We make electronics and robotics kits and sell them through school and hobby dealers. Our beginners' programming course needs a small robot car that pupils build, program and drive themselves.

1. Pupils of 12 and over build it with screwdrivers and a small spanner, without soldering, in two 45-minute lessons.
2. It drives forwards and backwards and turns on the spot, on table tops and hard indoor floors, at 0.25 m/s or more.
3. It follows an object of any colour and stops 10 to 15 cm from it.
4. It carries a Raspberry Pi Pico (51 x 21 mm, two rows of 20 pins at 2.54 mm, rows 17.78 mm apart), which is lifted out for other lessons. Pupils program it over USB with the battery connected.
5. It runs on one 9 V block battery, 48.5 x 26.5 x 17.5 mm, changed without tools.
6. Pupils start and stop it by hand on the car. A second control stops the drives even when a program has hung. A 5 N press on either must not tip the car.
7. A child may hold a driven wheel. Nothing may break.
8. It takes our add-ons: a micro servo (body 23 x 12.2 mm, M2 screws 28.3 mm apart), a line sensor and a serial module with keyed plugs of 2.5 mm pitch, six-way and four-way.
9. Ready to drive, wires included, it fits in 150 x 120 x 100 mm and weighs no more than 300 g.
10. Dealers sell spares, so whatever wears or burns out is replaced singly.
11. We need 5,000 kits a year. This is a cheap product, and price weighs heavily.

We assemble and pack in house, have a small machine shop, and buy from the usual moulders, foundries, sheet-metal shops, turners, printers and electronics assemblers.

**Design reasoning**

**1. What the brief asks of the car**

The mass limit, the 9 V block and the 5 N press set most of the layout. I work with 250 g in all, of which the battery is 45 g. I estimate the centre of mass at 25 mm behind the axle.

The worst load on a drive is a held wheel. The gear motor chosen below is rated at 0.196 N m stalled at 6 V, and every piece from wheel to chassis has to bear that.

**2. Two driven wheels and a ball caster**

Two wheels driven separately steer the car and turn it on the spot. Four driven wheels would need no caster, but two more gear motors of about 28.7 g bring the car to 250 - 4 + 57 = 303 g before their wheels are added. That misses the limit, and they would also load the small battery further.

The caster stands at the very tail, 64.5 mm behind the axle, because of the buttons. Start/stop lies 8.8 mm outside the line from tyre to caster, and the centre of mass lies 23.9 mm inside it. The car therefore tips at 2.45 N x 23.9 / 8.84 = 6.6 N. With the ball 10 mm further forward it would tip at 3.3 N and miss the 5 N. The reset button lies only 2.6 mm outside its line and bears over 20 N.

**3. The drive**

I buy a complete 1:48 gear motor with its leads. It runs at 200 rpm free at 6 V.

- **Speed:** through the driver, a fresh battery gives about 183 rpm. The program is held to 60% duty, so about 110 rpm. On a 60 mm tyre that is 3.14 x 0.06 x 110 / 60 = 0.35 m/s. A 40 mm tyre would give 0.23 m/s and miss the target.
- **Torque needed:** each tyre carries about 0.75 N. Even with a friction coefficient of 1 it slips at 0.75 x 0.03 = 0.022 N m.
- **Torque available:** about 0.1 N m at each wheel with both held, on this supply at full duty, as an estimate. Grip is the limit, not the motor.
- **Bearings:** the shaft runs directly in both halves of the gearbox. The tyre's middle overhangs the case by 7.1 mm, which is light duty at 0.75 N.

**4. Three decks on one outline**

A moulded body could hold everything, but it needs a large mould for 5,000 a year and gives pupils few places to fix things. I use two identical flat plates, so one die makes 10,000 pieces a year. The carrier board above them has the same outline.

- **Lower bay, 23 mm high:** the gearboxes are 22.4 mm wide and lie between the plates. With the axle 30 mm up, the lower plate is 17 mm above the floor.
- **Upper bay, 27 mm high:** the battery on its 2 mm tape takes 19.5 mm. That leaves 7.5 mm under the board, of which the soldered pins take 1.6 mm.
- **Outline:** 100 mm round, cut to 85 mm across. A full circle would run into the tyres. The flats leave 2.65 mm.

The plates are 1.5 mm aluminium 5052-H32, stamped, tumbled and anodised. Each has 46 openings, which is slow work on a laser but quick in a progressive die. The narrowest opening is 1.6 mm, wider than the sheet is thick, which suits the punches.

**5. Holding the gear motors without play**

A flat stamped bracket of the same sheet is bolted to each gearbox and stands between the plates. A folded bracket screwed to one plate would need a bend and more screws.

Two tapered tabs at each end enter slots in the plates and wedge in the slots' round corners. The bracket's shoulders are 23.1 mm apart and the brass posts are 23 mm long, so the post screws clamp the bracket. A stalled wheel pushes the plates with 0.196 / 0.023 = 8.5 N, in the plane of the sheet, where it is stiff.

**6. Wheels and tyres**

The wheel is moulded in ABS. Its socket fits the flats of the motor shaft, and one screw holds it on. The tyre is natural rubber, stretched 3% over the rim and located by a ridge, so a worn tyre is changed by hand.

**7. Seeing the object**

An infrared sensor that judges distance by brightness reads dark and light objects differently. I use an HC-SR04 ultrasonic module, which measures the echo's time. It plugs in under the board's front edge, and its cans stand 4.9 mm ahead of the tyres.

**8. Electronics that survive pupils**

- **Controller:** it plugs into two 20-way sockets. The driver chip sits in its own socket beneath it, with 4.1 mm between them, which saves board area.
- **Driver:** one held wheel draws an estimated 0.85 A. An L293D allows 0.6 A, so I choose the L293NE, with 1 A a channel and thermal shutdown. It needs external clamp diodes.
- **Supply:** a resettable fuse guards the motor side against shorts. The logic has its own fuse, diode and 5 V regulator. A diode into the controller lets USB and battery be connected together.
- **Stopping:** reset releases the driver's enable lines, and pull-down resistors then cut the drives whatever the program does. With a button that springs back, a pupil's own program may drive off again at once. This one therefore locks when pressed and holds the controller in reset, with the drives off, until a second press releases it. It is 7 mm square and stands in the 8.4 mm between the controller and the board's edge. Its pin holes have to be checked against the maker's drawing before boards are ordered. While it is locked, the controller can't be programmed.
- **Board:** two-layer FR4, 1.6 mm thick, with the small parts, which aren't drawn, surface-mounted underneath. It arrives soldered.
- **Add-ons:** a six-way socket underneath, a four-way socket on top, and a 23.5 x 12.4 mm servo window in the board. The plates have the same window, but the right motor's shaft crosses a corner of it about 9 mm below the upper plate, so a servo can't hang there.
- **Servo's wiring:** its lead goes on a three-pin header beside the window. The 0.2 A logic fuse is too small to feed a servo, so the header has its own 5 V supply behind the motor side's fuse, limited to 0.3 A. A part-used block of 7.8 V and 3.5 ohm then still gives 7.8 - 3.5 x (0.1 + 0.3) = 6.4 V, and the controller's regulator and diode need about 6 V. Programs must move the servo only while the car stands.

**9. Leads**

Each motor has two 100 mm leads, held by loops on its strap. They rise through a grommet in the upper plate to a keyed plug. The spare length lies in a loop, so the board can be lifted and unplugged. The battery leads loop behind the tail into a screw terminal.

**10. How the pieces are made**

- Chassis plates and motor brackets: stamped, tumbled, anodised.
- Wheels: injection moulded.
- Tyres: compression moulded.
- Carrier board: etched, drilled, routed, soldered.
- Bought: gear motors, caster, posts, fasteners, grommet, connectors, buttons, driver chip, modules, battery, snap and tape.

**11. Building and service**

1. Fix the caster and three brass posts to the lower plate.
2. Bolt a bracket to each gear motor and screw on the wheel with its tyre. Plug both brackets into the plate.
3. Fit the grommet and four nylon board posts to the upper plate. Pass the motor plugs through one after the other, then screw the plate down.
4. Stick on the battery tape. Plug motors and sensor into the board and screw it to its posts.
5. Insert the driver, then the controller, and clamp the battery leads.
6. Slide the battery in from the tail and push on the snap.

The battery comes out the same way, between rear posts about 59 mm apart. To change a gear motor, take off the board and the upper plate.

**12. Check against the brief**

1. Building without soldering: met. Tools: met, with screwdrivers and one 5 x 5.5 mm spanner. Two lessons: to be tested.
2. Speed: 0.35 m/s calculated with free wheels and a fresh battery; to be tested on the floor. For a part-used battery it has to be worked out; if it is under 0.25 m/s, the 60% duty must rise, and the driver's heat and the 5 V supply when both motors start must then be worked out again, as both are laid out for 60%. Reversing and turning on the spot: met by the separate drives, each on two driver outputs.
3. Following at 10 to 15 cm: within the sensor's range of 2 to 400 cm; to be tested with soft and slanted objects, which return weak echoes.
4. Controller fit and removal: met by two 20-way sockets, 17.78 mm apart. USB with the battery connected: provided for by the diode; to be tested.
5. Battery change without tools: met.
6. Start and stop by hand: provided for by the start/stop button, which the program reads. Tipping: 6.6 N at the worse button, on the estimated centre of mass; to be tested. Stop with a hung program: provided for by the locking reset button, whatever the program does; to be tested. Once the button is released by hand, a pupil's own program may drive off at once, so it has to wait for the start button, as the kit's does.
7. Held wheel: to be tested. How hot a stalled motor gets has to be worked out first. With both wheels held for long, the driver relies on its thermal shutdown.
8. Add-ons: met for the line sensor's and serial module's sockets and for the servo's window in the board. Its screw holes are 28.3 mm apart, but drawn at 2 mm; they must be 2.2 mm to let M2 screws through freely. Servo's wiring: provided for by the three-pin header and its own supply, as long as programs move the servo only while the car stands; whether the servo is strong enough on 0.3 A has to be tested.
9. Size: met, at about 124 x 106.5 x 86 mm with the battery leads. Mass: about 250 g estimated; to be weighed.
10. Spares: met for tyres, wheels, caster, gear motors, driver and modules. A fault in the board's soldered parts means a new board. That includes worn buttons and sockets, which misses the target: would you accept the whole board as their spare?
11. Volume: suits the chosen processes. Price: not costed; quotes for tools and parts are needed before release.

Weak spots that stay open:

- The battery is held only by tape. If it comes loose in tests, it needs a strap.
- There is no power switch; the snap is pulled off. Will that do, or shall the board get a switch?
- 550 mAh at about 0.6 A is 55 minutes on paper, and a 9 V block gives clearly less at that current. Is that enough for your lessons?

design.py (build123d, millimetres) builds the pieces and their assembly, and ends with product, the parts list, where each made piece names the folder of its shop programs. Its other words: bodies: what moves as one, the first standing still; joins: how the copies of a body hold; joints: a tree, each at 0 in the pose drawn; stops: copies that meet at the end of a range; couples: gears, screws, belts and cables; rolls: how it runs on the floor; cables: drawn only; order: each copy with the way it comes from, and how far; show: about six seconds of the product at work; along: threaded on before the wire is fixed; yearly: how many are made in a year; spec: the ratings, loads, sizes and flows of such a product; drives: what moves each axis. Part 1 of 2:

FILE: design.py
import math
from functools import cache

from build123d import *


# The car drives toward -y; +x is its left side.
SIDES = {"left": 1, "right": -1}
DRAFT, FIT_DRAFT = 1, 0.6
ON_BASE = (Align.CENTER, Align.CENTER, Align.MIN)
ON_TOP = (Align.CENTER, Align.CENTER, Align.MAX)

# Decks: both plates and the board share one outline
DECK_R, DECK_W, PLATE_T, BOARD_T = 50, 85, 1.5, 1.6
AXLE_Y, AXLE_Z = -24.5, 30
POST_L, POST_AF, POST_CHAMFER = 23, 4.5, 0.3
M3, M3_PITCH, M3_TAP_DRILL, M3_SINK = 3, 0.5, 2.5, 3.3
SPACER_L, SPACER_AF = 27, 5.5
SPACER_STUD, SPACER_THREAD, POST_THREAD = 6, 10, 7
LOWER_Z = AXLE_Z - POST_L / 2 - PLATE_T
UPPER_Z = AXLE_Z + POST_L / 2
BOARD_Z = UPPER_Z + PLATE_T + SPACER_L
BOARD_TOP = BOARD_Z + BOARD_T
M3_HOLE, CABLE_HOLE, RIM_R = 3.2, 11, 46.5
RIM_HOLE_ANGLES = (0, 45, 135, 180, 225, 315)  # from the nose
PLATE_SLOT_ANGLES, BOARD_SLOT_ANGLES = (9.5, 33), (11, 35.5)
SPACER_ANGLES = (30, -30, 135, -135)
SERVO_AT, SERVO_WINDOW, SERVO_PITCH, SERVO_HOLE = (-5.75, -30.5), (23.5, 12.4), 28.3, 2  # for an SG90 micro servo, which the kit leaves out
POST_AT = [(0, -40), (25, 32), (-25, 32)]
PLATE_HOLES = {M3_HOLE: [(33, 12.5), (33, -12.5), (38, -4), (20.4, -20)], 2.5: [(26.6, 16.5), (23.3, 8.8), (8.6, -19.8)], 2: [(15.3, 0)]}  # spare, on both sides
PLATE_SLOTS = [(0, -17.5, 9), (10.4, -13, 8.5), (-10.4, -13, 8.5), (27, -0.5, 7.5), (-27, -0.5, 7.5)]  # x, y, length
PLATE_SLOT_W, SIDE_WINDOW_AT, SIDE_WINDOW, WINDOW_R = 2.2, (19, 15.5), (8.5, 5), 0.8
BOARD_HOLES = [(-38, 20), (-38, -4), (-35.2, -21), (-15, 21.4), (-15, -3.6)]
BOARD_HOLE_D, BOARD_TAB_SLOT = 3, (5.6, 1.5)
GROMMET_BORE, GROMMET_D, GROMMET_LIP = 9, 14, 1.5  # in the upper plate's cable hole; a motor plug, 8.4 over its corners, passes beside two leads

# Motor bracket, clamped between the plates by the post screws: its shoulders stand higher than the posts, and its tapered tabs
# wedge 0.04 deep into the round corners at the slots' outer ends, which centre them both ways and leave no play
BRACKET_X, BRACKET_W, TAB_W, TAB_R, BRACKET_HOLE = 22.5, 16, 5, 0.5, 2.7
BRACKET_PINCH, TAB_TAPER, TAB_LEAD_IN = 0.1, 0.4, 0.25
TAB_SLOT, TAB_SLOT_PITCH, TAB_SLOT_R = (1.6, 5.8), 10.6, 0.5

# TT gear motor, bought complete with motor, strap and leads. Its gearbox, in its own frame: origin on the output axis in the seam, x toward the motor, z toward the wheel
CASE_HALF, CASE_REAR, CASE_DEPTH, CASE_WALL, CASE_CORNER, CASE_EDGE = 11.2, 25.8, 9.4, 1.2, 3.5, 0.5
CASE_FLOOR = CASE_DEPTH - CASE_WALL
ROOM = [(24.4, 6), (16.6, 6), (14, 7.4), (14, 10), (-6.6, 10), (-6.6, 7.6), (-7.6, 6.6), (-10, 6.6)]  # half of the gear room
ROOM_CORNER, FLOOR_BLEND = 0.6, 0.4
NOSE_L, NOSE_W, NOSE_T, NOSE_HOLE, NOSE_CORNER = 5, 5, 1.4, 2, 0.6
COLLAR_END, COLLAR_R, COLLAR_FLAT, COLLAR_PLAY = 37, 11.1, 8.6, 0.05  # a snug seat for the motor
HOOK_X, HOOK_STEM, HOOK_LIP, HOOK_W, HOOK_UNDER, HOOK_TOP = 31.6, 1.6, 1.8, 3, 10.2, 11.4
BOLT_X, BOLT_PITCH, BOLT_HOLE = 20.5, 17.5, 3  # the TT gear motor's mounting holes
SCREW_X, SCREW_PITCH, SCREW_HOLE, SCREW_PILOT, PILOT_DEPTH = 16.2, 16.8, 2.2, 1.6, 7.2
SINK_D, SINK_DEPTH, SINK_PAD_D = 3.9, 1.8, 6.2
PEG_AT, PEG_D, PEG_L, PEG_PLAY = 8.5, 1.6, 3, 0.2
PIP_D, PIP_H = 4.4, 2
PIN_D, PIN_L, PIN_Z, PIN_PLAY, PIN_SEAT_PLAY = 2, 18, -8.3, 0.15, 0.05  # the pin is shut in at both ends
PIN_BOSS_TOP, BEARING_BOSS_D, BEARING_BOSS_TOP = -5.6, 8.2, -4.6
LEAD_IN = 0.3
GEARBOX_X = BRACKET_X + PLATE_T / 2 + CASE_DEPTH
BRACKET_Y = AXLE_Y + BOLT_X

# Gears, greased: teeth, profile shift, addendum, module; 26/8 x 36/9 x 26/19 x 27/10 = 48.03
# At the stall torque of 0.196 N m the teeth bear 36 MPa at most, and the coarser last stage takes 24 N
MODULE, OUTPUT_MODULE, PRESSURE_ANGLE, BACKLASH, DEDENDUM, ROOT_ROUND = 0.5, 0.6, 20, 0.04, 1.25, 0.4
MOTOR_PINION, CROWN_TEETH, CROWN_PINION = (8, 0.5, 0.75, MODULE), 26, (9, 0.4, 0.95, MODULE)
SECOND_WHEEL, SECOND_PINION = (36, -0.4, 1.1, MODULE), (19, 0.1, 1.1, MODULE)
THIRD_WHEEL, THIRD_PINION = (26, -0.1, 1.1, MODULE), (10, 0.26, 1, OUTPUT_MODULE)
OUTPUT_WHEEL = (27, 0, 1, OUTPUT_MODULE)
PIN_X = MODULE * (SECOND_WHEEL[0] + CROWN_PINION[0]) / 2
STAGES = {"third gear": -OUTPUT_WHEEL[0] / THIRD_PINION[0], "second gear": -THIRD_WHEEL[0] / SECOND_PINION[0],
          "crown wheel": -SECOND_WHEEL[0] / CROWN_PINION[0], "rotor": CROWN_TEETH / MOTOR_PINION[0]}
CROWN_Z = (-5.5, -4, -2.75, 1.3)  # hub, wheel, pinion, top
SECOND_Z = (-4.5, -1.4, 0.9, 5.1)
THIRD_Z = (1.4, 3.1, 4.7, 8.1)
OUTPUT_Z = (5.2, 7.9, 8.1)  # wheel, thrust collar, top
CROWN_R, CROWN_FACE, CROWN_TOOTH_H, CROWN_TOOTH_ROOT, CROWN_TOOTH_TIP = 7.4, 1, 1, 1.1, 0.28
PIN_HUB_D, SECOND_HUB_D, THRUST_D = 4.4, 7.3, 7.6
WEB_D, WEB_T = 14, 1.1
PINION_X, PINION_L, PINION_BORE = 16.6, 4.5, 1.98
SHAFT_D, SHAFT_AF, SHAFT_L, SHAFT_FLAT_L, SHAFT_BORE, SHAFT_PLAY = 5.4, 3.7, 36.6, 8.3, 1.8, 0.15  # the TT gear motor's shaft, at its tips

# Size 130 motor and its strap: shaft along +z from its front face
MOTOR_X, MOTOR_D, MOTOR_AF, MOTOR_L, CAN_L, CAN_T = 25.9, 20, 15, 25, 20.5, 0.6
MOTOR_NOSE_D, MOTOR_NOSE_L, MOTOR_TAIL_D, MOTOR_TAIL_L, MOTOR_SHAFT_D, MOTOR_SHAFT_L = 6, 1.6, 10, 2, 2, 9.5
ARMATURE_D, ARMATURE_Z, ARMATURE_L = 13, -15, 10
CRIMP_PITCH, CRIMP_W, CRIMP_DEPTH, CRIMP_L = 4.4, 1.8, 1.4, 1.5  # the can's tabs in the end cap's grooves
KNURL_D, KNURL_Z, KNURL_L, KNURL_RIBS = 2.18, 5.2, 3.5, 12  # its crests bite 0.1 into the pinion's bore
LUG_PITCH, LUG_Z, LUG_H, LUG_T = 10.6, -22.7, 2, 0.4
STRAP_T, STRAP_W, STRAP_BAR, STRAP_EYE, STRAP_RING_D = 0.9, 8, 2.4, (4, 3.4), 14
STRAP_STRETCH = 0.3  # it draws the motor against the gearbox
RELIEF_X, RELIEF_Z, RELIEF_L, RELIEF_D = 41, -9.05, 2.5, 3  # two loops that hold the leads ahead of their solder joints

# Wheel and tyre: z = 0 is the inner face
WHEEL_D, WHEEL_W, RIM_OUT, RIM_IN = 60, 8, 50.6, 46.6
RIDGE_W, RIDGE_H = 1.2, 0.5
HUB_D, HUB_TOP, HUB_HOLE, HUB_HOLE_PITCH = 18.5, 7.5, 3, 12.6
SPOKES, SPOKE_W, SPOKE_TIP_W, SPOKE_TIP_TOP, SPOKE_SLOT_W, SPOKE_SLOT = 5, 6.2, 4.6, 6, 2.2, (10.3, 22.6)
BOSS_D, BOSS_END, SOCKET_FLOOR, SOCKET_PLAY = 8.6, -2.2, 5.8, 0.12
WHEEL_SCREW_HOLE, WHEEL_SEAT_D, WHEEL_SEAT = 2.4, 5.6, 6.8
GROOVES, GROOVE_W, GROOVE_DEPTH, GROOVE_L, TYRE_EDGE = 144, 0.5, 0.3, 5.6, 0.8
SPOKE_BLEND, SPOKE_EDGE = 1, 0.3
FOOT_W, FOOT_H, FOOT_TOP, FOOT_R = 7.6, 0.7, 6.8, 0.5  # the pad where a spoke meets the rim
TYRE_GRIP = 1.6  # stretched by 3% over the rim; the bore is drawn slack and the tread as fitted
WHEEL_Z = SHAFT_L / 2 - SOCKET_FLOOR
WHEEL_TURN = {"left": 158, "right": 14}

# Ball caster, bought complete; at the very tail, so that the car bears 6.6 N on start/stop, which clicks at 1.6 N
CASTER_Y, BALL_D, BALL_PLAY, CASTER_PITCH = 40, 14, 0.4, 24
CUP_D, CUP_MOUTH_D, CUP_MOUTH_Z, CUP_FLANGE_T, SEAT_T = 17.8, 15, 3.2, 2, 1.5
EAR_D, FLANGE_D, SEAT_RING_H, SEAT_RING_T, SEAT_POST_D = 8, 20, 2, 1.2, 4

# Parts on the board: x, y of the middle of their pins, and their turn
PITCH, XH_PITCH, PIN_SQ, PIN_HOLE, PIN_TAIL = 2.54, 2.5, 0.64, 1, 3.2
PICO_AT, PICO_W, PICO_L, PICO_T, PICO_ROWS, PICO_WAYS = (23.6, 3.6), 21, 51, 1, 17.78, 20  # Raspberry Pi Pico
SOCKET_H, HEADER_H, PIN_MATE, CONTACT_GRIP = 8.5, 2.5, 6, 0.04
PICO_Z = BOARD_TOP + SOCKET_H + HEADER_H
DRIVER_AT, DIP_ROWS, DIP_WAYS, DIP_SOCKET_H, DIP_HOLE = (23.6, -2), 7.62, 8, 3.6, 0.8  # DIP-16, under the controller
TERMINAL_AT, TERMINAL_PITCH, TERMINAL_SIZE, TERMINAL_HOLE, TERMINAL_WELL, WIRE_ENTRY_Z = (1.1, 43), 5, (10.2, 7.6, 10), 1.3, 3.6, 3.5
START_AT, BUTTON_PINS, BUTTON_W, BUTTON_BODY_H, BUTTON_H, BUTTON_TRAVEL, BUTTON_HOLE = (-13.4, 37), (6.5, 4.5), 6, 3.2, 6, 0.25, 1.1
RESET_AT = (38.3, -6)  # beside the controller, over the line from the left tyre to the caster
LOCK_PINS, LOCK_W, LOCK_BODY_H, LOCK_H, LOCK_TRAVEL = (4.5, 2), 7, 7, 12, 2  # the reset button locks when pressed
XH_W, XH_H, XH_END, XH_ROW, XH_WALL, XH_FLOOR, XH_MATED = 5.75, 7, 2.45, 2.35, 0.8, 1.8, 9.8  # JST XH
SERIAL_TURN, LINE_TURN, MOTOR_SOCKET_TURN = 90, 0, 90
SERIAL_AT, LINE_AT, MOTOR_SOCKET_AT = (5.2, 17.3), (-9.3, -20.3), {"left": (4, -9.9), "right": (4, -18.4)}
SENSOR_SOCKET_AT = (0, -42.8)
SERVO_HEADER_AT, SERVO_WAYS = (-30, -14), 3  # beside the servo window, clear of the servo's arm
XH_END_SLOT, XH_FOOT_NOTCH = (1, 3.3), (1.2, 0.6)
TERMINAL_PROBE_D, TERMINAL_PROBE_Z = 1.2, 8
SOLDER_D, SOLDER_TIP_D, SOLDER_H = 1.7, 0.95, 1.7
PICO_DEBUG_Y = -23.9
PICO_CAPACITORS = [(2.9, 11.5), (4, 7.5), (5.1, 3.2), (5.3, -2.4), (-5, -2.6), (-5, 1.4), (-0.5, -6), (-5, -10.8), (5.1, 20.8)]
SPARE_HOLE = 0.7
SPARE_PADS = [(-28.5, 31.2), (-20.9, 31.2), (19.2, -19.3), (21.8, -19.3), (24.4, -19.3), (28.7, -19.5), (28.7, -16.9), (28.7, -14.3)]

# HC-SR04 sensor: z toward its target, y up, origin in the middle of its back
SENSOR_W, SENSOR_H, SENSOR_T, SENSOR_Y, SENSOR_Z = 45, 20, 1.4, -46, 53.4
SENSOR_PIN_UP, SENSOR_HOLES, SENSOR_HOLE_D = 6.7, (41.5, 16.5), 1.8
SONAR_D, SONAR_L, SONAR_PITCH, SONAR_UP, SONAR_MOUTH, SONAR_RECESS = 16, 12, 26, -1, 13, 3
SONAR_CONE_H, GAUZE_RECESS, GAUZE_PITCH, GAUZE_WIRE = 3, 0.6, 0.9, 0.15

# 9 V block battery (6LR61) on tape, studs rearward: the snap lies in the open tail, where two fingers pull it off
BATTERY_W, BATTERY_H, BATTERY_L, STUD_L, STUD_PITCH, STUD_DS = 26.5, 17.5, 46, 2.5, 12.7, (5.8, 8.4)
BATTERY_Y, TAPE_Y, TAPE, SNAP_SIZE, SNAP_GAP = 46, 25.5, (25, 35, 2), (25, 13, 3.7), 0.5
BATTERY_Z = UPPER_Z + PLATE_T + TAPE[2] + BATTERY_H / 2
WIRE_D = 1.3


def on_rim(angle):
    return RIM_R * math.sin(math.radians(angle)), -RIM_R * math.cos(math.radians(angle))


def row(ways, pitch):
    return [(k - (ways - 1) / 2) * pitch for k in range(ways)]


def both_sides(points):
    return [(side * x, y) for x, y in points for side in SIDES.values()]


def rim_slots(angles):
    """First and last angle of the four curved slots."""
    first, last = angles
    return [(first, last), (-last, -first), (180 - last, 180 - first), (180 + first, 180 + last)]


SPACER_AT = [on_rim(angle) for angle in SPACER_ANGLES]
TAB_SLOT_AT = [(-BRACKET_X, BRACKET_Y + y) for y in row(2, TAB_SLOT_PITCH)]
CASTER_HOLE_AT = [(x, CASTER_Y) for x in row(2, CASTER_PITCH)]


# ---------------------------------------------------------------- chassis

def deck_outline(slot_angles):
    """What plates and board have in common."""
    with BuildSketch() as deck:
        Circle(DECK_R)
        Rectangle(DECK_W, 2 * DECK_R + 2, mode=Mode.INTERSECT)
        fillet(deck.vertices().filter_by(lambda v: abs(v.Y) > 1), 1)
        Circle(CABLE_HOLE / 2, mode=Mode.SUBTRACT)
        with Locations(*map(on_rim, RIM_HOLE_ANGLES)):
            Circle(M3_HOLE / 2, mode=Mode.SUBTRACT)
        for first, last in rim_slots(slot_angles):
            SlotArc(Edge.make_three_point_arc(on_rim(first), on_rim((first + last) / 2), on_rim(last)), M3_HOLE, mode=Mode.SUBTRACT)
        with Locations(SERVO_AT):
            RectangleRounded(*SERVO_WINDOW, WINDOW_R, mode=Mode.SUBTRACT)
            with GridLocations(SERVO_PITCH, 0, 2, 1):
                Circle(SERVO_HOLE / 2, mode=Mode.SUBTRACT)
    return deck.sketch


def make_chassis_plate():
    with BuildPart() as plate:
        with BuildSketch():
            add(deck_outline(PLATE_SLOT_ANGLES))
            with Locations(*both_sides(TAB_SLOT_AT)):
                RectangleRounded(*TAB_SLOT, TAB_SLOT_R, mode=Mode.SUBTRACT)
            with Locations(*POST_AT, *CASTER_HOLE_AT):
                Circle(M3_HOLE / 2, mode=Mode.SUBTRACT)
            for d, places in PLATE_HOLES.items():
                with Locations(*both_sides(places)):
                    Circle(d / 2, mode=Mode.SUBTRACT)
            for x, y, length in PLATE_SLOTS:
                with Locations((x, y)):
                    SlotOverall(length, PLATE_SLOT_W, rotation=90, mode=Mode.SUBTRACT)
            with Locations(*both_sides([SIDE_WINDOW_AT])):
                RectangleRounded(*SIDE_WINDOW, WINDOW_R, mode=Mode.SUBTRACT)
        extrude(amount=PLATE_T)
    return plate.part


def bracket_blank():
    """Body between the plates, with two tapered tabs at each end."""
    outer, inner, shoulder, tip = BRACKET_W / 2, BRACKET_W / 2 - TAB_W, (POST_L + BRACKET_PINCH) / 2, POST_L / 2 + PLATE_T
    tab = [(outer, shoulder), (outer - TAB_TAPER, tip), (inner + TAB_TAPER, tip), (inner, shoulder)]
    top = tab + [(-x, y) for x, y in reversed(tab)]
    with BuildSketch() as blank:
        Polygon(*top, *[(-x, -y) for x, y in top], align=None)
        fillet(blank.vertices(), TAB_R)
        with GridLocations(0, BOLT_PITCH, 1, 2):
            Circle(BRACKET_HOLE / 2, mode=Mode.SUBTRACT)
    return blank.sketch


def make_motor_bracket():
    with BuildPart() as bracket:
        extrude(bracket_blank(), amount=PLATE_T)
        with BuildSketch(Plane.YZ) as side:  # the tabs' tips are broken in the tumbler, and lead into the slots
            Rectangle(POST_L + 2 * PLATE_T, PLATE_T, align=(Align.CENTER, Align.MIN))
            chamfer(side.vertices(), TAB_LEAD_IN)
        extrude(amount=BRACKET_W, both=True, mode=Mode.INTERSECT)
    return bracket.part


# ---------------------------------------------------------------- bought: ball caster

def caster_flange():
    with BuildSketch() as flange:
        ear, middle = EAR_D / 2, FLANGE_D / 2
        sine = (middle - ear) / (CASTER_PITCH / 2)
        cosine = math.sqrt(1 - sine ** 2)
        Circle(middle)
        with GridLocations(CASTER_PITCH, 0, 2, 1):
            Circle(ear)
        right = [(middle * sine, -middle * cosine), (CASTER_PITCH / 2 + ear * sine, -ear * cosine),
                 (CASTER_PITCH / 2 + ear * sine, ear * cosine), (middle * sine, middle * cosine)]
        Polygon(*right, *[(-x, -y) for x, y in right], align=None)
        with GridLocations(CASTER_PITCH, 0, 2, 1):
            Circle(M3_HOLE / 2, mode=Mode.SUBTRACT)
    return flange.sketch


CUP_TOP = LOWER_Z - SEAT_T
CUP_BORE_R = (BALL_D + BALL_PLAY) / 2


def cup_room():
    """Section of the ball's room: a sphere below its middle, a drafted bore above."""
    with BuildSketch(Plane.XZ) as room:
        with Locations((0, BALL_D / 2)):
            Circle(CUP_BORE_R)
        mouth = CUP_BORE_R + (CUP_TOP - BALL_D / 2) * math.tan(math.radians(DRAFT))
        Polygon((0, BALL_D / 2), (CUP_BORE_R, BALL_D / 2), (mouth, CUP_TOP), (0, CUP_TOP), align=None)
        with Locations((0, CUP_MOUTH_Z)):
            Rectangle(CUP_D, CUP_TOP, align=Align.MIN, mode=Mode.INTERSECT)
    return room.sketch


def make_caster_cup():  # z = 0 is the floor
    with BuildPart() as cup:
        with BuildSketch(Plane.XY.offset(CUP_TOP)):
            add(caster_flange())
        extrude(amount=-CUP_FLANGE_T)
        with BuildSketch(Plane.XZ):
            waist = CUP_D / 2 - 0.2
            Polygon((0, CUP_MOUTH_Z), (CUP_MOUTH_D / 2, CUP_MOUTH_Z), (waist, BALL_D / 2 - 1), (CUP_D / 2, CUP_TOP), (0, CUP_TOP), align=None)
        revolve(axis=Axis.Z)
        revolve(cup_room(), axis=Axis.Z, mode=Mode.SUBTRACT)
    return cup.part


def make_caster_seat():  # z = 0 is the floor
    with BuildPart() as seat:
        with BuildSketch(Plane.XY.offset(CUP_TOP)):
            add(caster_flange())
        extrude(amount=SEAT_T)
        with BuildSketch(Plane.XY.offset(CUP_TOP)):  # pilot ring in the cup's bore
            Circle(CUP_BORE_R)
            Circle(CUP_BORE_R - SEAT_RING_T, mode=Mode.SUBTRACT)
        extrude(amount=-SEAT_RING_H)
        chamfer(seat.edges().filter_by(GeomType.CIRCLE).group_by(Axis.Z)[0].sort_by(SortBy.RADIUS)[-1], LEAD_IN)
        with Locations((0, 0, CUP_TOP)):  # the ball bears in this post's dimple
            Cylinder(SEAT_POST_D / 2, SEAT_RING_H, align=ON_TOP)
        with Locations((0, 0, BALL_D - CUP_BORE_R)):
            Sphere(CUP_BORE_R, mode=Mode.SUBTRACT)
    return seat.part


# ---------------------------------------------------------------- bought: gear motor

def flatted(d, across_flats):
    with BuildSketch() as section:
        Circle(d / 2)
        Rectangle(d + 1, across_flats, mode=Mode.INTERSECT)
    return section.sketch


def taper(length):
    """What a drafted shaft or hole gains in diameter over that length."""
    return 2 * abs(length) * math.tan(math.radians(FIT_DRAFT))


def shaft_d(z):
    """The output shaft grows from each tip toward its gear."""
    return SHAFT_D + taper(SHAFT_L / 2 - z if z > OUTPUT_Z[1] else SHAFT_L / 2 + z)


def cored_hole(d, mouth, bottom, lead_in=LEAD_IN, drafted=True):
    """A hole along z, d at its chamfered mouth; a short seat for a pin has no draft."""
    way, narrow = math.copysign(1, bottom - mouth), d - taper(bottom - mouth) * drafted
    entry = [(d / 2 + lead_in, mouth), (d / 2, mouth + way * lead_in)] if lead_in else [(d / 2, mouth)]
    with BuildPart() as hole:
        with BuildSketch(Plane.XZ):
            Polygon((0, mouth), *entry, (narrow / 2, bottom), (0, bottom), align=None)
        revolve(axis=Axis.Z)
    return hole.part


def half_prism(radius, flat, start, end, way):
    """Half of a flat-sided barrel along x, on one side of the seam; its ends lean in by the draft."""
    with BuildPart() as prism:
        with BuildSketch(Plane.YZ.offset(start)):
            Circle(radius)
        extrude(amount=end - start)
        with BuildSketch(Plane.XZ):
            lean = flat * math.tan(math.radians(DRAFT))
            Polygon((start, 0), (end, 0), (end - lean, way * flat), (start + lean, way * flat), align=None)
        extrude(amount=radius + 1, both=True, mode=Mode.INTERSECT)
    return prism.part


@cache
def case_room(way):
    """Room for gears and motor in the half on that side of the seam."""
    with BuildPart() as room:
        with BuildSketch() as outline:
            Polygon(*ROOM, *[(x, -y) for x, y in reversed(ROOM)], align=None)
            fillet(outline.vertices(), ROOM_CORNER)
        extrude(amount=way * CASE_FLOOR)
        draft(room.faces().filter_by(Axis.Z, reverse=True), Plane(origin=(0, 0, 0), z_dir=(0, 0, way)), DRAFT)
        fillet(room.edges().group_by(Axis.Z)[-1 if way > 0 else 0], FLOOR_BLEND)
        add(half_prism(MOTOR_D / 2 + COLLAR_PLAY, MOTOR_AF / 2 + COLLAR_PLAY, MOTOR_X - 0.15, COLLAR_END + 2, way))
        add(half_prism(MOTOR_NOSE_D / 2 + COLLAR_PLAY, MOTOR_NOSE_D, ROOM[0][0] - 1, MOTOR_X + 1, way))
        with Locations((HOOK_X - HOOK_LIP / 2, 0, way * HOOK_UNDER / 2)):  # window under the hook's lip
            Box(HOOK_LIP, HOOK_W, HOOK_UNDER)
    return room.part


def case_half(way):
    """What base (-1) and lid (+1) have in common."""
    with BuildPart() as half:
        with BuildSketch() as outline:
            with Locations((-CASE_HALF, 0)):
                Rectangle(CASE_HALF + CASE_REAR, 2 * CASE_HALF, align=(Align.MIN, Align.CENTER))
            fillet(outline.vertices().group_by(Axis.X)[0], CASE_CORNER)
        extrude(amount=way * CASE_DEPTH, taper=DRAFT)
        fillet(half.edges().group_by(Axis.Z)[-1 if way > 0 else 0], CASE_EDGE)
        add(half_prism(COLLAR_R, COLLAR_FLAT, CASE_REAR - 1, COLLAR_END, way))
        with BuildSketch():  # nose tab
            with Locations((-CASE_HALF - NOSE_L, 0)):
                RectangleRounded(NOSE_L + 1, NOSE_W, NOSE_CORNER, align=(Align.MIN, Align.CENTER))
            with Locations((-CASE_HALF - NOSE_L / 2, 0)):
                Circle(NOSE_HOLE / 2, mode=Mode.SUBTRACT)
        extrude(amount=way * NOSE_T)
        with Locations((HOOK_X + (HOOK_STEM - HOOK_LIP) / 2, 0, way * (COLLAR_FLAT + HOOK_TOP) / 2)):  # strap hook
            Box(HOOK_STEM + HOOK_LIP, HOOK_W, HOOK_TOP - COLLAR_FLAT)
        add(case_room(way), mode=Mode.SUBTRACT)
        with Locations((BOLT_X, 0)), GridLocations(0, BOLT_PITCH, 1, 2):
            add(cored_hole(BOLT_HOLE, 0, way * CASE_DEPTH, lead_in=0), mode=Mode.SUBTRACT)
    return half.part


def make_gearbox_base():
    with BuildPart() as base:
        add(case_half(-1))
        with BuildSketch(Plane.XY.offset(-CASE_FLOOR)):  # output bearing
            Circle(BEARING_BOSS_D / 2)
        extrude(amount=CASE_FLOOR + BEARING_BOSS_TOP, taper=DRAFT)
        add(cored_hole(shaft_d(BEARING_BOSS_TOP) + SHAFT_PLAY, BEARING_BOSS_TOP, -CASE_DEPTH), mode=Mode.SUBTRACT)
        with Locations((PIN_X, 0, -CASE_FLOOR)):  # seat of the gear pin
            Cylinder(PIN_HUB_D / 2 + 0.2, CASE_FLOOR + PIN_BOSS_TOP, align=ON_BASE)
        with Locations((PIN_X, 0)):
            add(cored_hole(PIN_D + PIN_SEAT_PLAY, PIN_BOSS_TOP, PIN_Z, drafted=False), mode=Mode.SUBTRACT)
        with BuildSketch(Plane.XY.offset(-CASE_FLOOR)):  # pads behind the sunk screw heads
            with Locations((SCREW_X, 0)), GridLocations(0, SCREW_PITCH, 1, 2):
                Circle(SINK_PAD_D / 2)
            Rectangle(2 * (SCREW_X + 2), 2 * CASE_HALF - CASE_WALL, mode=Mode.INTERSECT)
        extrude(amount=SINK_DEPTH)
        with Locations((SCREW_X, 0)), GridLocations(0, SCREW_PITCH, 1, 2):
            add(cored_hole(SCREW_HOLE, 0, -CASE_DEPTH, lead_in=0), mode=Mode.SUBTRACT)
            add(cored_hole(SINK_D, -CASE_DEPTH, SINK_DEPTH - CASE_DEPTH, lead_in=0), mode=Mode.SUBTRACT)
        with Locations((-PEG_AT, PEG_AT), (-PEG_AT, -PEG_AT)):
            Cylinder(PEG_D / 2, PEG_L, align=ON_BASE)
        chamfer(base.edges().group_by(Axis.Z)[-1], LEAD_IN)
    return base.part


def make_gearbox_lid():
    with BuildPart() as lid:
        add(case_half(1))
        add(cored_hole(shaft_d(CASE_FLOOR) + SHAFT_PLAY, CASE_FLOOR, CASE_DEPTH), mode=Mode.SUBTRACT)  # the shaft runs greased in the wall, at 200 rpm at most
        with Locations((PIN_X, 0, CASE_DEPTH)):  # the pip takes the gear pin's end
            Cylinder(PIP_D / 2, PIP_H, align=ON_BASE)
        with Locations((PIN_X, 0)):
            add(cored_hole(PIN_D + PIN_SEAT_PLAY, CASE_FLOOR, PIN_Z + PIN_L + 0.5, drafted=False), mode=Mode.SUBTRACT)
        with Locations((SCREW_X, 0)), GridLocations(0, SCREW_PITCH, 1, 2):
            add(cored_hole(SCREW_PILOT, 0, PILOT_DEPTH), mode=Mode.SUBTRACT)
        with Locations((-PEG_AT, PEG_AT), (-PEG_AT, -PEG_AT)):
            add(cored_hole(PEG_D + PEG_PLAY, 0, PILOT_DEPTH, lead_in=0), mode=Mode.SUBTRACT)
    return lid.part


def gear_outline(teeth, shift, addendum, module, start=0):
    """Involute teeth with round roots; the first tooth stands `start` pitches off +x."""
    angle, pitch_r = math.radians(PRESSURE_ANGLE), module * teeth / 2
    base_r, tip_r, root_r = pitch_r * math.cos(angle), pitch_r + module * (addendum + shift), pitch_r - module * (DEDENDUM - shift)
    foot_r = max(base_r, root_r + module * ROOT_ROUND)
    thickness = module * (math.pi / 2 + 2 * shift * math.tan(angle)) - BACKLASH

    def polar(k, r, aside=0):
        at = 2 * math.pi * (k + start) / teeth + aside
        return r * math.cos(at), r * math.sin(at)

    def flank(k, side, r):
        roll = math.acos(min(1, base_r / r))
        return polar(k, r, side * (thickness / (2 * pitch_r) + math.tan(angle) - angle - math.tan(roll) + roll))

    edges = []
    for k in range(teeth):
        for side in (-1, 1):
            edges.append(Edge.make_three_point_arc(*(flank(k, side, r) for r in (foot_r, (foot_r + tip_r) / 2, tip_r))))
        edges.append(Edge.make_line(flank(k, -1, tip_r), flank(k, 1, tip_r)))
        edges.append(Edge.make_three_point_arc(flank(k, 1, foot_r), polar(k + 0.5, root_r), flank(k + 1, -1, foot_r)))
    face = Face(Wire(edges))
    return face if face.normal_at().Z > 0 else -face


def compound_gear(levels, hub_d, wheel, pinion):
    hub_z, wheel_z, pinion_z, top = levels
    with BuildPart() as gear:
        with BuildSketch(Plane.XY.offset(wheel_z)):
            Circle(hub_d / 2)
        extrude(amount=hub_z - wheel_z, taper=FIT_DRAFT)
        with BuildSketch(Plane.XY.offset(wheel_z)):
            add(wheel)
        extrude(amount=pinion_z - wheel_z)
        with BuildSketch(Plane.XY.offset(pinion_z)):
            add(pinion)
        extrude(amount=top - pinion_z)
    return gear.part


def make_crown_wheel():
    disc = Face(Wire.make_circle(CROWN_R))
    root = CROWN_Z[2]
    with BuildPart() as tooth:
        with BuildSketch(Plane.YZ.offset(CROWN_R - CROWN_FACE)):
            Polygon((-CROWN_TOOTH_ROOT / 2, root), (CROWN_TOOTH_ROOT / 2, root),
                    (CROWN_TOOTH_TIP / 2, root + CROWN_TOOTH_H), (-CROWN_TOOTH_TIP / 2, root + CROWN_TOOTH_H), align=None)
        extrude(amount=CROWN_FACE + 0.2)
    with BuildPart() as crown:
        add(compound_gear(CROWN_Z, PIN_HUB_D, disc, gear_outline(*CROWN_PINION)))
        with PolarLocations(0, CROWN_TEETH):
            add(tooth.part)
        Cylinder(CROWN_R, 2 * CASE_DEPTH, mode=Mode.INTERSECT)
        add(cored_hole(PIN_D + PIN_PLAY, CROWN_Z[0], CROWN_Z[3], drafted=False), mode=Mode.SUBTRACT)
    return crown.part


def make_second_gear():
    with BuildPart() as gear:
        add(compound_gear(SECOND_Z, SECOND_HUB_D, gear_outline(*SECOND_WHEEL), gear_outline(*SECOND_PINION)))
        with BuildSketch(Plane.XY.offset(SECOND_Z[1])):  # cored to a web between hub and rim
            Circle(WEB_D / 2)
            Circle(SECOND_HUB_D / 2, mode=Mode.SUBTRACT)
        extrude(amount=SECOND_Z[2] - SECOND_Z[1] - WEB_T, mode=Mode.SUBTRACT)
        add(cored_hole(shaft_d(SECOND_Z[3]) + SHAFT_PLAY, SECOND_Z[3], SECOND_Z[0]), mode=Mode.SUBTRACT)
    return gear.part


def make_third_gear():
    with BuildPart() as gear:
        add(compound_gear(THIRD_Z, PIN_HUB_D, gear_outline(*THIRD_WHEEL, start=0.5), gear_outline(*THIRD_PINION, start=0.5)))
        add(cored_hole(PIN_D + PIN_PLAY, THIRD_Z[0], THIRD_Z[3], drafted=False), mode=Mode.SUBTRACT)
    return gear.part


def make_output_shaft():
    wheel_z, collar_z, top = OUTPUT_Z
    tip, r = SHAFT_L / 2, SHAFT_D / 2
    with BuildPart() as shaft:
        with BuildSketch(Plane.XZ):
            Polygon((0, -tip), (r - LEAD_IN, -tip), (r, LEAD_IN - tip), (shaft_d(wheel_z) / 2, wheel_z), (THRUST_D / 2, collar_z), (THRUST_D / 2, top),
                    (shaft_d(top) / 2, top), (r, tip - LEAD_IN), (r - LEAD_IN, tip), (0, tip), align=None)
        revolve(axis=Axis.Z)
        with BuildSketch(Plane.XY.offset(wheel_z)):
            add(gear_outline(*OUTPUT_WHEEL))
        extrude(amount=collar_z - wheel_z)
        with BuildSketch(Plane.YZ):  # drive flats at both ends
            shoulder = tip - SHAFT_FLAT_L
            Polygon((SHAFT_AF / 2, tip), ((SHAFT_AF + taper(SHAFT_FLAT_L)) / 2, shoulder), (SHAFT_D, shoulder), (SHAFT_D, tip), align=None)
            mirror(about=Plane.XZ)
            mirror(about=Plane.YZ)
        extrude(amount=SHAFT_D, both=True, mode=Mode.SUBTRACT)
        for end in (tip, -tip):  # cored from both ends; pilot for the wheel screw
            add(cored_hole(SHAFT_BORE, end, 0, lead_in=0), mode=Mode.SUBTRACT)
    return shaft.part


def make_motor_pinion():
    with BuildPart() as pinion:
        extrude(gear_outline(*MOTOR_PINION), amount=PINION_L)
        add(cored_hole(PINION_BORE, 0, PINION_L, lead_in=0.2, drafted=False), mode=Mode.SUBTRACT)
    return pinion.part


STRAP_WEB_X, STRAP_END_X = MOTOR_X + MOTOR_L - STRAP_STRETCH, HOOK_X - STRAP_BAR


def strap_inside(x):
    """Half the width between the legs, which splay by the draft and lie on the collar's end."""
    return COLLAR_FLAT + (COLLAR_END - x) * math.tan(math.radians(DRAFT))


def make_motor_strap():
    back = STRAP_WEB_X + STRAP_T
    with BuildPart() as strap:
        with BuildSketch(Plane.XZ) as bow:
            leg = [(STRAP_WEB_X, strap_inside(STRAP_WEB_X)), (STRAP_END_X, strap_inside(STRAP_END_X)),
                   (STRAP_END_X, strap_inside(STRAP_END_X) + STRAP_T), (back, strap_inside(back) + STRAP_T)]
            Polygon(*leg, *[(x, -z) for x, z in reversed(leg)], align=None)
            fillet(bow.vertices().group_by(Axis.X)[-1], STRAP_T + 0.5)
            fillet(bow.vertices().filter_by(lambda v: abs(v.X - STRAP_WEB_X) < 0.01), 0.5)
        extrude(amount=STRAP_W, both=True)
        with BuildSketch():
            edge = [(x, STRAP_W / 2 - abs(x - RELIEF_X) * math.tan(math.radians(DRAFT))) for x in (back, RELIEF_X, STRAP_END_X)]
            Polygon(*edge, *[(x, -y) for x, y in reversed(edge)], align=None)
            with Locations((HOOK_X, 0)):  # eyes for the hooks
                Rectangle(*STRAP_EYE, align=(Align.MIN, Align.CENTER), mode=Mode.SUBTRACT)
        extrude(amount=HOOK_TOP, both=True, mode=Mode.INTERSECT)
        with BuildSketch(Plane.YZ.offset(STRAP_WEB_X)):  # ring round the motor's tail bearing
            Circle(STRAP_RING_D / 2)
        extrude(amount=STRAP_T)
        with BuildSketch(Plane.YZ.offset(STRAP_WEB_X)):
            Circle(MOTOR_TAIL_D / 2 + 0.1)
        extrude(amount=STRAP_T, mode=Mode.SUBTRACT)
        with BuildSketch(Plane.YZ.offset(RELIEF_X)):  # loops for the leads
            with Locations((0, RELIEF_Z)), GridLocations(LUG_PITCH, 0, 2, 1):
                Circle(RELIEF_D / 2)
                Circle(WIRE_D / 2, mode=Mode.SUBTRACT)
        extrude(amount=RELIEF_L)
    return strap.part


# ---------------------------------------------------------------- wheel

def make_wheel():
    middle, lean = WHEEL_W / 2, WHEEL_W / 2 * math.tan(math.radians(DRAFT))
    inner, outer = RIM_IN / 2, RIM_OUT / 2
    with BuildSketch() as windows:
        Circle(inner + 0.1)
        Circle(HUB_D / 2, mode=Mode.SUBTRACT)
        with PolarLocations(0, SPOKES):
            root = HUB_D / 2 - 2
            Polygon((root, -SPOKE_W / 2), (outer, -SPOKE_TIP_W / 2), (outer, SPOKE_TIP_W / 2), (root, SPOKE_W / 2), align=None, mode=Mode.SUBTRACT)
        fillet(windows.vertices(), SPOKE_BLEND)
        with PolarLocations(sum(SPOKE_SLOT) / 2, SPOKES):  # the slot that makes each spoke a pair
            SlotOverall(SPOKE_SLOT[1] - SPOKE_SLOT[0], SPOKE_SLOT_W)
    with BuildPart() as wheel:
        with BuildSketch(Plane.XY.offset(middle)):  # hub and spokes
            Circle((inner + outer) / 2)
            add(windows.sketch, mode=Mode.SUBTRACT)
        extrude(amount=HUB_TOP - middle)
        draft(wheel.faces().filter_by(Axis.Z, reverse=True), Plane.XY.offset(middle), DRAFT)
        with BuildSketch(Plane.XZ):  # the spokes fall toward the rim
            Polygon((HUB_D / 2 + 0.8, HUB_TOP), (outer, SPOKE_TIP_TOP), (outer, WHEEL_W), (HUB_D / 2 + 0.8, WHEEL_W), align=None)
        revolve(axis=Axis.Z, mode=Mode.SUBTRACT)
        outside = Shell(wheel.faces().filter_by(lambda face: face.normal_at().Z > 0.9))
        walls = wheel.faces().filter_by(lambda face: abs(face.normal_at().Z) < 0.1).sort_by(SortBy.AREA)[:-1]  # of windows and slots
        fillet([edge for wall in walls for edge in wall.edges() if edge in outside.edges()], SPOKE_EDGE)
        with BuildSketch(Plane.XZ):  # rim, with the ridge that keeps the tyre on
            Polygon((inner + lean, 0), (outer - lean, 0), (outer, middle - RIDGE_W), (outer + RIDGE_H, middle - RIDGE_W / 2),
                    (outer + RIDGE_H, middle + RIDGE_W / 2), (outer, middle + RIDGE_W), (outer - lean, WHEEL_W), (inner + lean, WHEEL_W),
                    (inner, middle), align=None)
        revolve(axis=Axis.Z)
        with BuildSketch(Plane.XY.offset(middle)):  # the spokes' feet
            with PolarLocations(inner - FOOT_H, SPOKES):
                RectangleRounded(2 * FOOT_H + FOOT_R, FOOT_W, FOOT_R, align=(Align.MIN, Align.CENTER))
        extrude(amount=FOOT_TOP - middle, taper=DRAFT)
        with BuildSketch(Plane.XY.offset(middle)):
            Circle(BOSS_D / 2)
        extrude(amount=BOSS_END - middle, taper=DRAFT)
        fillet(wheel.edges().filter_by(GeomType.CIRCLE).filter_by(lambda e: abs(e.radius - BOSS_D / 2) < 0.01), SPOKE_BLEND / 2)
        with BuildSketch(Plane.XY.offset(BOSS_END)):  # socket for the 5.4 x 3.7 gear motor shaft
            mouth = SOCKET_PLAY + taper(SOCKET_FLOOR - BOSS_END)
            add(flatted(SHAFT_D + mouth, SHAFT_AF + mouth))
        extrude(amount=SOCKET_FLOOR - BOSS_END, taper=FIT_DRAFT, mode=Mode.SUBTRACT)
        chamfer(wheel.faces().sort_by(Axis.Z)[0].inner_wires()[0].edges(), LEAD_IN)
        with Locations((0, 0, HUB_TOP)):
            CounterBoreHole(WHEEL_SCREW_HOLE / 2, WHEEL_SEAT_D / 2, HUB_TOP - WHEEL_SEAT, HUB_TOP - SOCKET_FLOOR)
        with GridLocations(0, HUB_HOLE_PITCH, 1, 2):
            add(cored_hole(HUB_HOLE, middle, HUB_TOP, lead_in=0), mode=Mode.SUBTRACT)
    return wheel.part


def make_tyre():
    middle, bore, tread = WHEEL_W / 2, (RIM_OUT - TYRE_GRIP) / 2, WHEEL_D / 2
    with BuildPart() as tyre:
        with BuildSketch(Plane.XZ) as section:
            Polygon((bore, 0), (tread, 0), (tread, WHEEL_W), (bore, WHEEL_W), (bore, middle + RIDGE_W),
                    (bore + RIDGE_H, middle + RIDGE_W / 2), (bore + RIDGE_H, middle - RIDGE_W / 2), (bore, middle - RIDGE_W), align=None)
            fillet(section.vertices().group_by(Axis.X)[-1], TYRE_EDGE)
            chamfer(section.vertices().filter_by(lambda v: v.X < bore + 0.01 and abs(v.Y - middle) > middle - 0.01), TYRE_GRIP / 2)  # lead-in
        revolve(axis=Axis.Z)
        with Locations((0, 0, middle)), PolarLocations(tread, GROOVES):
            Box(2 * GROOVE_DEPTH, GROOVE_W, GROOVE_L, mode=Mode.SUBTRACT)
    return tyre.part


# ---------------------------------------------------------------- carrier board

def top_place(at, turn=0):
    return Location((*at, BOARD_TOP), (0, 0, turn))


def under_place(at, turn=0):
    return Location((*at, BOARD_Z), (0, 0, turn)) * Rot(180, 0, 0)


def pins(at, xs, ys):
    return [(at[0] + x, at[1] + y) for x in xs for y in ys]


UNDER_PINS = [*pins(SENSOR_SOCKET_AT, row(4, PITCH), [0]), *pins(LINE_AT, row(6, XH_PITCH), [0]),
              *[p for at in MOTOR_SOCKET_AT.values() for p in pins(at, [0], row(2, XH_PITCH))]]
PAD_HOLES = {
    PIN_HOLE: [*pins(PICO_AT, row(2, PICO_ROWS), row(PICO_WAYS, PITCH)), *pins(SERIAL_AT, [0], row(4, XH_PITCH)),
               *pins(SERVO_HEADER_AT, row(SERVO_WAYS, PITCH), [0]), *UNDER_PINS],
    SPARE_HOLE: SPARE_PADS,
    DIP_HOLE: pins(DRIVER_AT, row(2, DIP_ROWS), row(DIP_WAYS, PITCH)),
    TERMINAL_HOLE: pins(TERMINAL_AT, row(2, TERMINAL_PITCH), [0]),
    BUTTON_HOLE: [*pins(START_AT, row(2, BUTTON_PINS[0]), row(2, BUTTON_PINS[1])), *pins(RESET_AT, row(2, LOCK_PINS[0]), row(3, LOCK_PINS[1]))],
}


def board_outline():
    """The routed shape, without the pads' holes."""
    with BuildSketch() as outline:
        add(deck_outline(BOARD_SLOT_ANGLES))
        with Locations(*TAB_SLOT_AT):  # on the right only: the driver takes their place on the left
            SlotOverall(*BOARD_TAB_SLOT, rotation=90, mode=Mode.SUBTRACT)
        with Locations(*BOARD_HOLES, CASTER_HOLE_AT[1]):
            Circle(BOARD_HOLE_D / 2, mode=Mode.SUBTRACT)
    return outline.sketch


def make_carrier_board():
    with BuildPart() as board:
        with BuildSketch():
            add(board_outline())
            for d, places in PAD_HOLES.items():
                with Locations(*places):
                    Circle(d / 2, mode=Mode.SUBTRACT)
        extrude(amount=BOARD_T)
    return board.part


# ---------------------------------------------------------------- bought: fasteners

@cache
def pan_screw(d, length, head_d, head_h, point=0.0):
    """Cross-recessed pan head on z = 0; a tapping screw has a point."""
    with BuildPart() as screw:
        Cylinder(head_d / 2, head_h, align=ON_BASE)
        fillet(screw.edges().sort_by(Axis.Z)[-1], head_h * 0.55)
        with BuildSketch(Plane.XZ):
            tip, cone = (0.2, point) if point else (d * 0.38, d * 0.12)
            Polygon((0, 0), (0, -length), (tip, -length), (d / 2, cone - length), (d / 2, 0), align=None)
        revolve(axis=Axis.Z)
        for plane in (Plane.XZ, Plane.YZ):
            with BuildSketch(plane):
                Polygon((-d / 2, head_h), (-d / 6, head_h * 0.35), (d / 6, head_h * 0.35), (d / 2, head_h), align=None)
            extrude(amount=d / 9, both=True, mode=Mode.SUBTRACT)
    return screw.part


@cache
def hex_nut(d, across_flats, height):
    with BuildPart() as nut:
        with BuildSketch():
            RegularPolygon(across_flats / 2, 6, major_radius=False)
            Circle(d / 2, mode=Mode.SUBTRACT)
        extrude(amount=height)
    return nut.part


def lock_nut(d, across_flats, hex_height, height):
    with BuildPart() as nut:
        add(hex_nut(d, across_flats, hex_height))
        with Locations((0, 0, hex_height)):  # collar with the nylon ring
            Cone(across_flats / 2 - 0.15, across_flats * 0.4, height - hex_height, align=ON_BASE)
        Cylinder(d / 2, height, align=ON_BASE, mode=Mode.SUBTRACT)
    return nut.part


def make_grommet():
    """z = 0 is the plate's underside."""
    with BuildPart() as grommet:
        with BuildSketch(Plane.XZ) as section:
            with Locations((GROMMET_BORE / 2, -GROMMET_LIP)):
                Rectangle((GROMMET_D - GROMMET_BORE) / 2, PLATE_T + 2 * GROMMET_LIP, align=Align.MIN)
            fillet(section.vertices(), 1)
            with Locations((CABLE_HOLE / 2, 0)):
                Rectangle(GROMMET_D, PLATE_T, align=Align.MIN, mode=Mode.SUBTRACT)
        revolve(axis=Axis.Z)
    return grommet.part


def make_chassis_post():
    with BuildPart() as post:
        with BuildSketch():
            RegularPolygon(POST_AF / 2, 6, major_radius=False)
        extrude(amount=POST_L)
        with BuildSketch(Plane.XZ):  # chamfered corners
            land, cone = POST_AF / 2 - 0.05, 2 * POST_CHAMFER
            Polygon((0, 0), (land, 0), (land + cone, cone), (land + cone, POST_L - cone), (land, POST_L), (0, POST_L), align=None)
        revolve(axis=Axis.Z, mode=Mode.INTERSECT)
        Cylinder(M3_TAP_DRILL / 2, POST_L, align=ON_BASE, mode=Mode.SUBTRACT)
        with Locations(Rot(180, 0, 0), Pos(0, 0, POST_L)):  # tapped at both ends
            CounterSinkHole(M3 / 2, M3_SINK / 2, POST_THREAD, counter_sink_angle=90)
    return post.part


def make_board_post():
    with BuildPart() as post:
        with BuildSketch():
            RegularPolygon(SPACER_AF / 2, 6, major_radius=False)
        extrude(amount=SPACER_L)
        Cylinder(M3 / 2, SPACER_STUD, align=ON_TOP)
        with Locations((0, 0, SPACER_L)):
            Hole(M3 / 2, SPACER_THREAD)
    return post.part


def make_gear_pin():
    with BuildPart() as pin:
        Cylinder(PIN_D / 2, PIN_L, align=ON_BASE)
        chamfer(pin.edges().filter_by(GeomType.CIRCLE), 0.2)
    return pin.part


def make_caster_ball():
    with BuildPart() as ball:
        Sphere(BALL_D / 2)
    return ball.part


# ---------------------------------------------------------------- bought: motor, inside

def make_motor_can():
    with BuildPart() as can:
        extrude(flatted(MOTOR_D, MOTOR_AF), amount=-CAN_L)
        fillet(can.edges().group_by(Axis.Z)[-1], CAN_T)
        with BuildSketch(Plane.XY.offset(-CAN_T)):
            add(flatted(MOTOR_D - 2 * CAN_T, MOTOR_AF - 2 * CAN_T))
        extrude(amount=CAN_T - CAN_L, mode=Mode.SUBTRACT)
        with Locations((0, 0, -CAN_L)), GridLocations(MOTOR_D - CRIMP_DEPTH, CRIMP_PITCH, 2, 2):  # tabs that hold the end cap
            Box(CAN_T, CRIMP_W - 0.4, CRIMP_L, align=ON_TOP)
        Cylinder(MOTOR_NOSE_D / 2, MOTOR_NOSE_L, align=ON_BASE)
        Cylinder(MOTOR_SHAFT_D / 2 + 0.03, 2 * MOTOR_NOSE_L, mode=Mode.SUBTRACT)
    return can.part


def make_motor_magnet():
    with BuildPart() as magnet:
        with BuildSketch(Plane.XY.offset(ARMATURE_Z - 1)):
            Circle(MOTOR_D / 2 - CAN_T)
            Circle(ARMATURE_D / 2 + 0.4, mode=Mode.SUBTRACT)
            Rectangle(MOTOR_D, ARMATURE_D - 1, align=(Align.MIN, Align.CENTER), mode=Mode.INTERSECT)
        extrude(amount=ARMATURE_L + 2)
    return magnet.part


def make_motor_end_cap():
    with BuildPart() as cap:
        with BuildSketch(Plane.XY.offset(-CAN_L)):
            add(flatted(MOTOR_D, MOTOR_AF))
        extrude(amount=CAN_L - MOTOR_L)
        fillet(cap.edges().group_by(Axis.Z)[0], CAN_T)
        with Locations((0, 0, -CAN_L)), GridLocations(MOTOR_D, CRIMP_PITCH, 2, 2):
            Box(2 * CRIMP_DEPTH, CRIMP_W, MOTOR_L - CAN_L, align=ON_TOP, mode=Mode.SUBTRACT)
        with Locations((0, 0, -MOTOR_L)):
            Cylinder(MOTOR_TAIL_D / 2, MOTOR_TAIL_L, align=ON_TOP)
        with Locations((0, 0, -CAN_L)):  # brush room and tail bush
            CounterBoreHole(MOTOR_SHAFT_D / 2 + 0.03, ARMATURE_D / 2 - 1, 3, MOTOR_L + MOTOR_TAIL_L - CAN_L)
    return cap.part


def make_motor_lug():
    with BuildPart() as lug:
        with Locations((0, MOTOR_AF / 2 + LUG_H / 2, LUG_Z)):
            Box(1.6, LUG_H, LUG_T)
    return lug.part


def make_motor_rotor():
    with BuildPart() as rotor:
        with BuildSketch(Plane.XY.offset(ARMATURE_Z)):  # three wound poles
            Circle(ARMATURE_D / 2)
            with PolarLocations(ARMATURE_D / 2 - 1, 3):
                Rectangle(5, 1.6, mode=Mode.SUBTRACT)
        extrude(amount=ARMATURE_L)
        with Locations((0, 0, MOTOR_SHAFT_L)):
            Cylinder(MOTOR_SHAFT_D / 2, MOTOR_SHAFT_L + MOTOR_L + MOTOR_TAIL_L, align=ON_TOP)
        with BuildSketch(Plane.XY.offset(KNURL_Z)):  # straight knurl
            with PolarLocations(KNURL_D / 2 - 0.2, KNURL_RIBS):
                RegularPolygon(0.2, 4)
        extrude(amount=KNURL_L)
        with Locations((0, 0, -CAN_T - 0.1)):  # thrust sleeve and commutator
            Cylinder(2, CAN_L + 3 - CAN_T - 0.2, align=ON_TOP)
    return rotor.part


# ---------------------------------------------------------------- bought: electric parts, z = 0 on the board

def make_pin_socket(ways):
    """Single-row 2.54 mm socket along x."""
    with BuildPart() as socket:
        Box(ways * PITCH + 0.4, PITCH, SOCKET_H, align=ON_BASE)
        with GridLocations(PITCH, 0, ways, 1):
            Box(PIN_SQ, PIN_SQ, PIN_TAIL, align=ON_TOP)
            with Locations((0, 0, SOCKET_H)):
                Box(PIN_SQ - CONTACT_GRIP, PIN_SQ, PIN_MATE + 0.5, align=ON_TOP, mode=Mode.SUBTRACT)
    return socket.part


def make_pin_header(ways):
    """Single-row 2.54 mm pin header along x."""
    with BuildPart() as header:
        Box(ways * PITCH, PITCH, HEADER_H, align=ON_BASE)
        with Locations((0, 0, -PIN_TAIL)), GridLocations(PITCH, 0, ways, 1):
            Box(PIN_SQ, PIN_SQ, PIN_TAIL + HEADER_H + PIN_MATE, align=ON_BASE)
    return header.part


def make_xh_socket(ways):
    """JST XH header along x, keyways toward -y."""
    length = (ways - 1) * XH_PITCH + 2 * XH_END
    with BuildPart() as socket:
        with Locations((0, XH_W / 2 - XH_ROW)):
            Box(length, XH_W, XH_H, align=ON_BASE)
            with Locations((0, 0, XH_FLOOR)):
                Box(length - 2 * XH_WALL, XH_W - 2 * XH_WALL, XH_H, align=ON_BASE, mode=Mode.SUBTRACT)
        with Locations((0, XH_WALL / 2 - XH_ROW, XH_FLOOR + 1)), GridLocations((ways - 1) * XH_PITCH, 0, 2, 1):
            Box(1.2, XH_WALL, XH_H, align=ON_BASE, mode=Mode.SUBTRACT)
        with Locations((0, XH_W - XH_ROW - XH_WALL - XH_END_SLOT[0] / 2, XH_H)):  # slots in the end walls
            Box(length, *XH_END_SLOT, align=ON_TOP, mode=Mode.SUBTRACT)
        with Locations((0, XH_W - XH_ROW)), GridLocations(XH_PITCH, 0, ways, 1):  # vents at the foot
            Box(XH_FOOT_NOTCH[0], 2 * XH_WALL, XH_FOOT_NOTCH[1], align=ON_BASE, mode=Mode.SUBTRACT)
        with Locations((0, 0, -PIN_TAIL)), GridLocations(XH_PITCH, 0, ways, 1):
            Box(PIN_SQ, PIN_SQ, PIN_TAIL + XH_H - 1, align=ON_BASE)
    return socket.part


def make_solder_joint():
    """The fillet round a pin that comes up through the board."""
    with BuildPart() as joint:
        Cone(SOLDER_D / 2, SOLDER_TIP_D / 2, SOLDER_H, align=ON_BASE)
        Box(PIN_SQ, PIN_SQ, PIN_TAIL - BOARD_T, align=ON_BASE, mode=Mode.SUBTRACT)
    return joint.part

def make_motor_plug():
    """JST XHP-2, where it sits in its header."""
    with BuildPart() as plug:
        with Locations((0, XH_W / 2 - XH_ROW, XH_FLOOR)):
            Box(XH_PITCH + 2 * (XH_END - XH_WALL) - 0.1, XH_W - 2 * XH_WALL - 0.1, XH_MATED - XH_FLOOR, align=ON_BASE)
        with Locations((0, XH_W / 2 - XH_ROW, XH_MATED)):  # grip
            Box(XH_PITCH + 2 * XH_END - 0.1, XH_W - 2 * XH_WALL - 0.1, 1, align=ON_TOP)
        with GridLocations(XH_PITCH, 0, 2, 1):
            with Locations((0, XH_WALL - XH_ROW, XH_FLOOR + 1.5)):  # keys
                Box(0.9, 2 * XH_WALL - 0.4, XH_MATED - XH_FLOOR - 1.5, align=ON_BASE)
            Box(PIN_SQ - CONTACT_GRIP, PIN_SQ, XH_H, align=ON_BASE, mode=Mode.SUBTRACT)
    return plug.part


def make_terminal_block():
    """5 mm screw terminal, wire entries toward +y."""
    width, depth, height = TERMINAL_SIZE
    with BuildPart() as block:
        with BuildSketch(Plane.YZ):
            Polygon((-depth / 2, 0), (depth / 2, 0), (depth / 2, 6.5), (2.6, height), (-2.6, height), (-depth / 2, 6.5), align=None)
        extrude(amount=width / 2, both=True)
        with GridLocations(TERMINAL_PITCH, 0, 2, 1):
            Cylinder(TERMINAL_WELL / 2, height, align=ON_BASE, mode=Mode.SUBTRACT)
            with Locations((0, depth / 2, WIRE_ENTRY_Z)):
                Box(2.8, depth, 3, mode=Mode.SUBTRACT)
        with BuildSketch(Plane.XZ):  # test probe holes in the back
            with Locations((0, TERMINAL_PROBE_Z)), GridLocations(TERMINAL_PITCH, 0, 2, 1):
                Circle(TERMINAL_PROBE_D / 2)
        extrude(amount=depth / 2, mode=Mode.SUBTRACT)
    return block.part


def make_terminal_clamp():
    with BuildPart() as clamp:
        Cylinder((TERMINAL_WELL + CONTACT_GRIP) / 2, 8, align=ON_BASE)
        Cylinder(0.5, PIN_TAIL, align=ON_TOP)
        with Locations((0, 0, 8)):  # screw slot
            Box(4, 0.6, 0.8, align=ON_TOP, mode=Mode.SUBTRACT)
    return clamp.part


def make_button_body(width=BUTTON_W, body_h=BUTTON_BODY_H, travel=BUTTON_TRAVEL, grid=(*BUTTON_PINS, 2, 2)):
    with BuildPart() as body:
        Box(width, width, body_h, align=ON_BASE)
        with Locations((0, 0, body_h)):
            Hole(2.3, 0.8 + travel)
        with Locations((0, 0, 1.5)), GridLocations(*grid):
            Box(0.6, 0.7, PIN_TAIL + 1.5, align=ON_TOP)
    return body.part


def make_button_cover(width=BUTTON_W, body_h=BUTTON_BODY_H):
    with BuildPart() as cover:
        with BuildSketch(Plane.XY.offset(body_h)):
            RectangleRounded(width, width, 0.4)
            Circle(1.8, mode=Mode.SUBTRACT)
        extrude(amount=0.3)
        with Locations((0, 0, body_h)), GridLocations(4.4, 4.4, 2, 2):
            Cylinder(0.5, 0.7, align=ON_BASE)
    return cover.part


def make_button_plunger(body_h=BUTTON_BODY_H, height=BUTTON_H):
    with BuildPart() as plunger:
        with Locations((0, 0, body_h)):
            Cylinder(2.25, 0.8, align=ON_TOP)
            Cylinder(1.75, height - body_h, align=ON_BASE)
        fillet(plunger.edges().sort_by(Axis.Z)[-1], 0.3)
    return plunger.part


def make_driver_socket():
    with BuildPart() as socket:
        Box(DIP_ROWS + PITCH, DIP_WAYS * PITCH, DIP_SOCKET_H, align=ON_BASE)
        Box(4, DIP_WAYS * PITCH - 5, DIP_SOCKET_H, align=ON_BASE, mode=Mode.SUBTRACT)
        with GridLocations(DIP_ROWS, PITCH, 2, DIP_WAYS):
            Box(0.3, 0.5, PIN_TAIL, align=ON_TOP)
            with Locations((0, 0, DIP_SOCKET_H)):
                Box(0.3 - CONTACT_GRIP, 0.5, 3, align=ON_TOP, mode=Mode.SUBTRACT)
    return socket.part


def make_motor_driver():
    with BuildPart() as chip:
        Box(6.4, 19.6, 3.3, align=ON_BASE)
        with Locations((0, 9.8, 3.3)):  # notch, rearward
            Hole(1, 0.8)
        with GridLocations(0, PITCH, 1, DIP_WAYS), Locations((0, 0, 1.5)):
            Box(DIP_ROWS + 0.3, 1.3, 0.3, align=ON_BASE)
        with GridLocations(DIP_ROWS, PITCH, 2, DIP_WAYS), Locations((0, 0, 1.5)):
            Box(0.3, 0.5, 4.3, align=ON_TOP)
    return chip.part
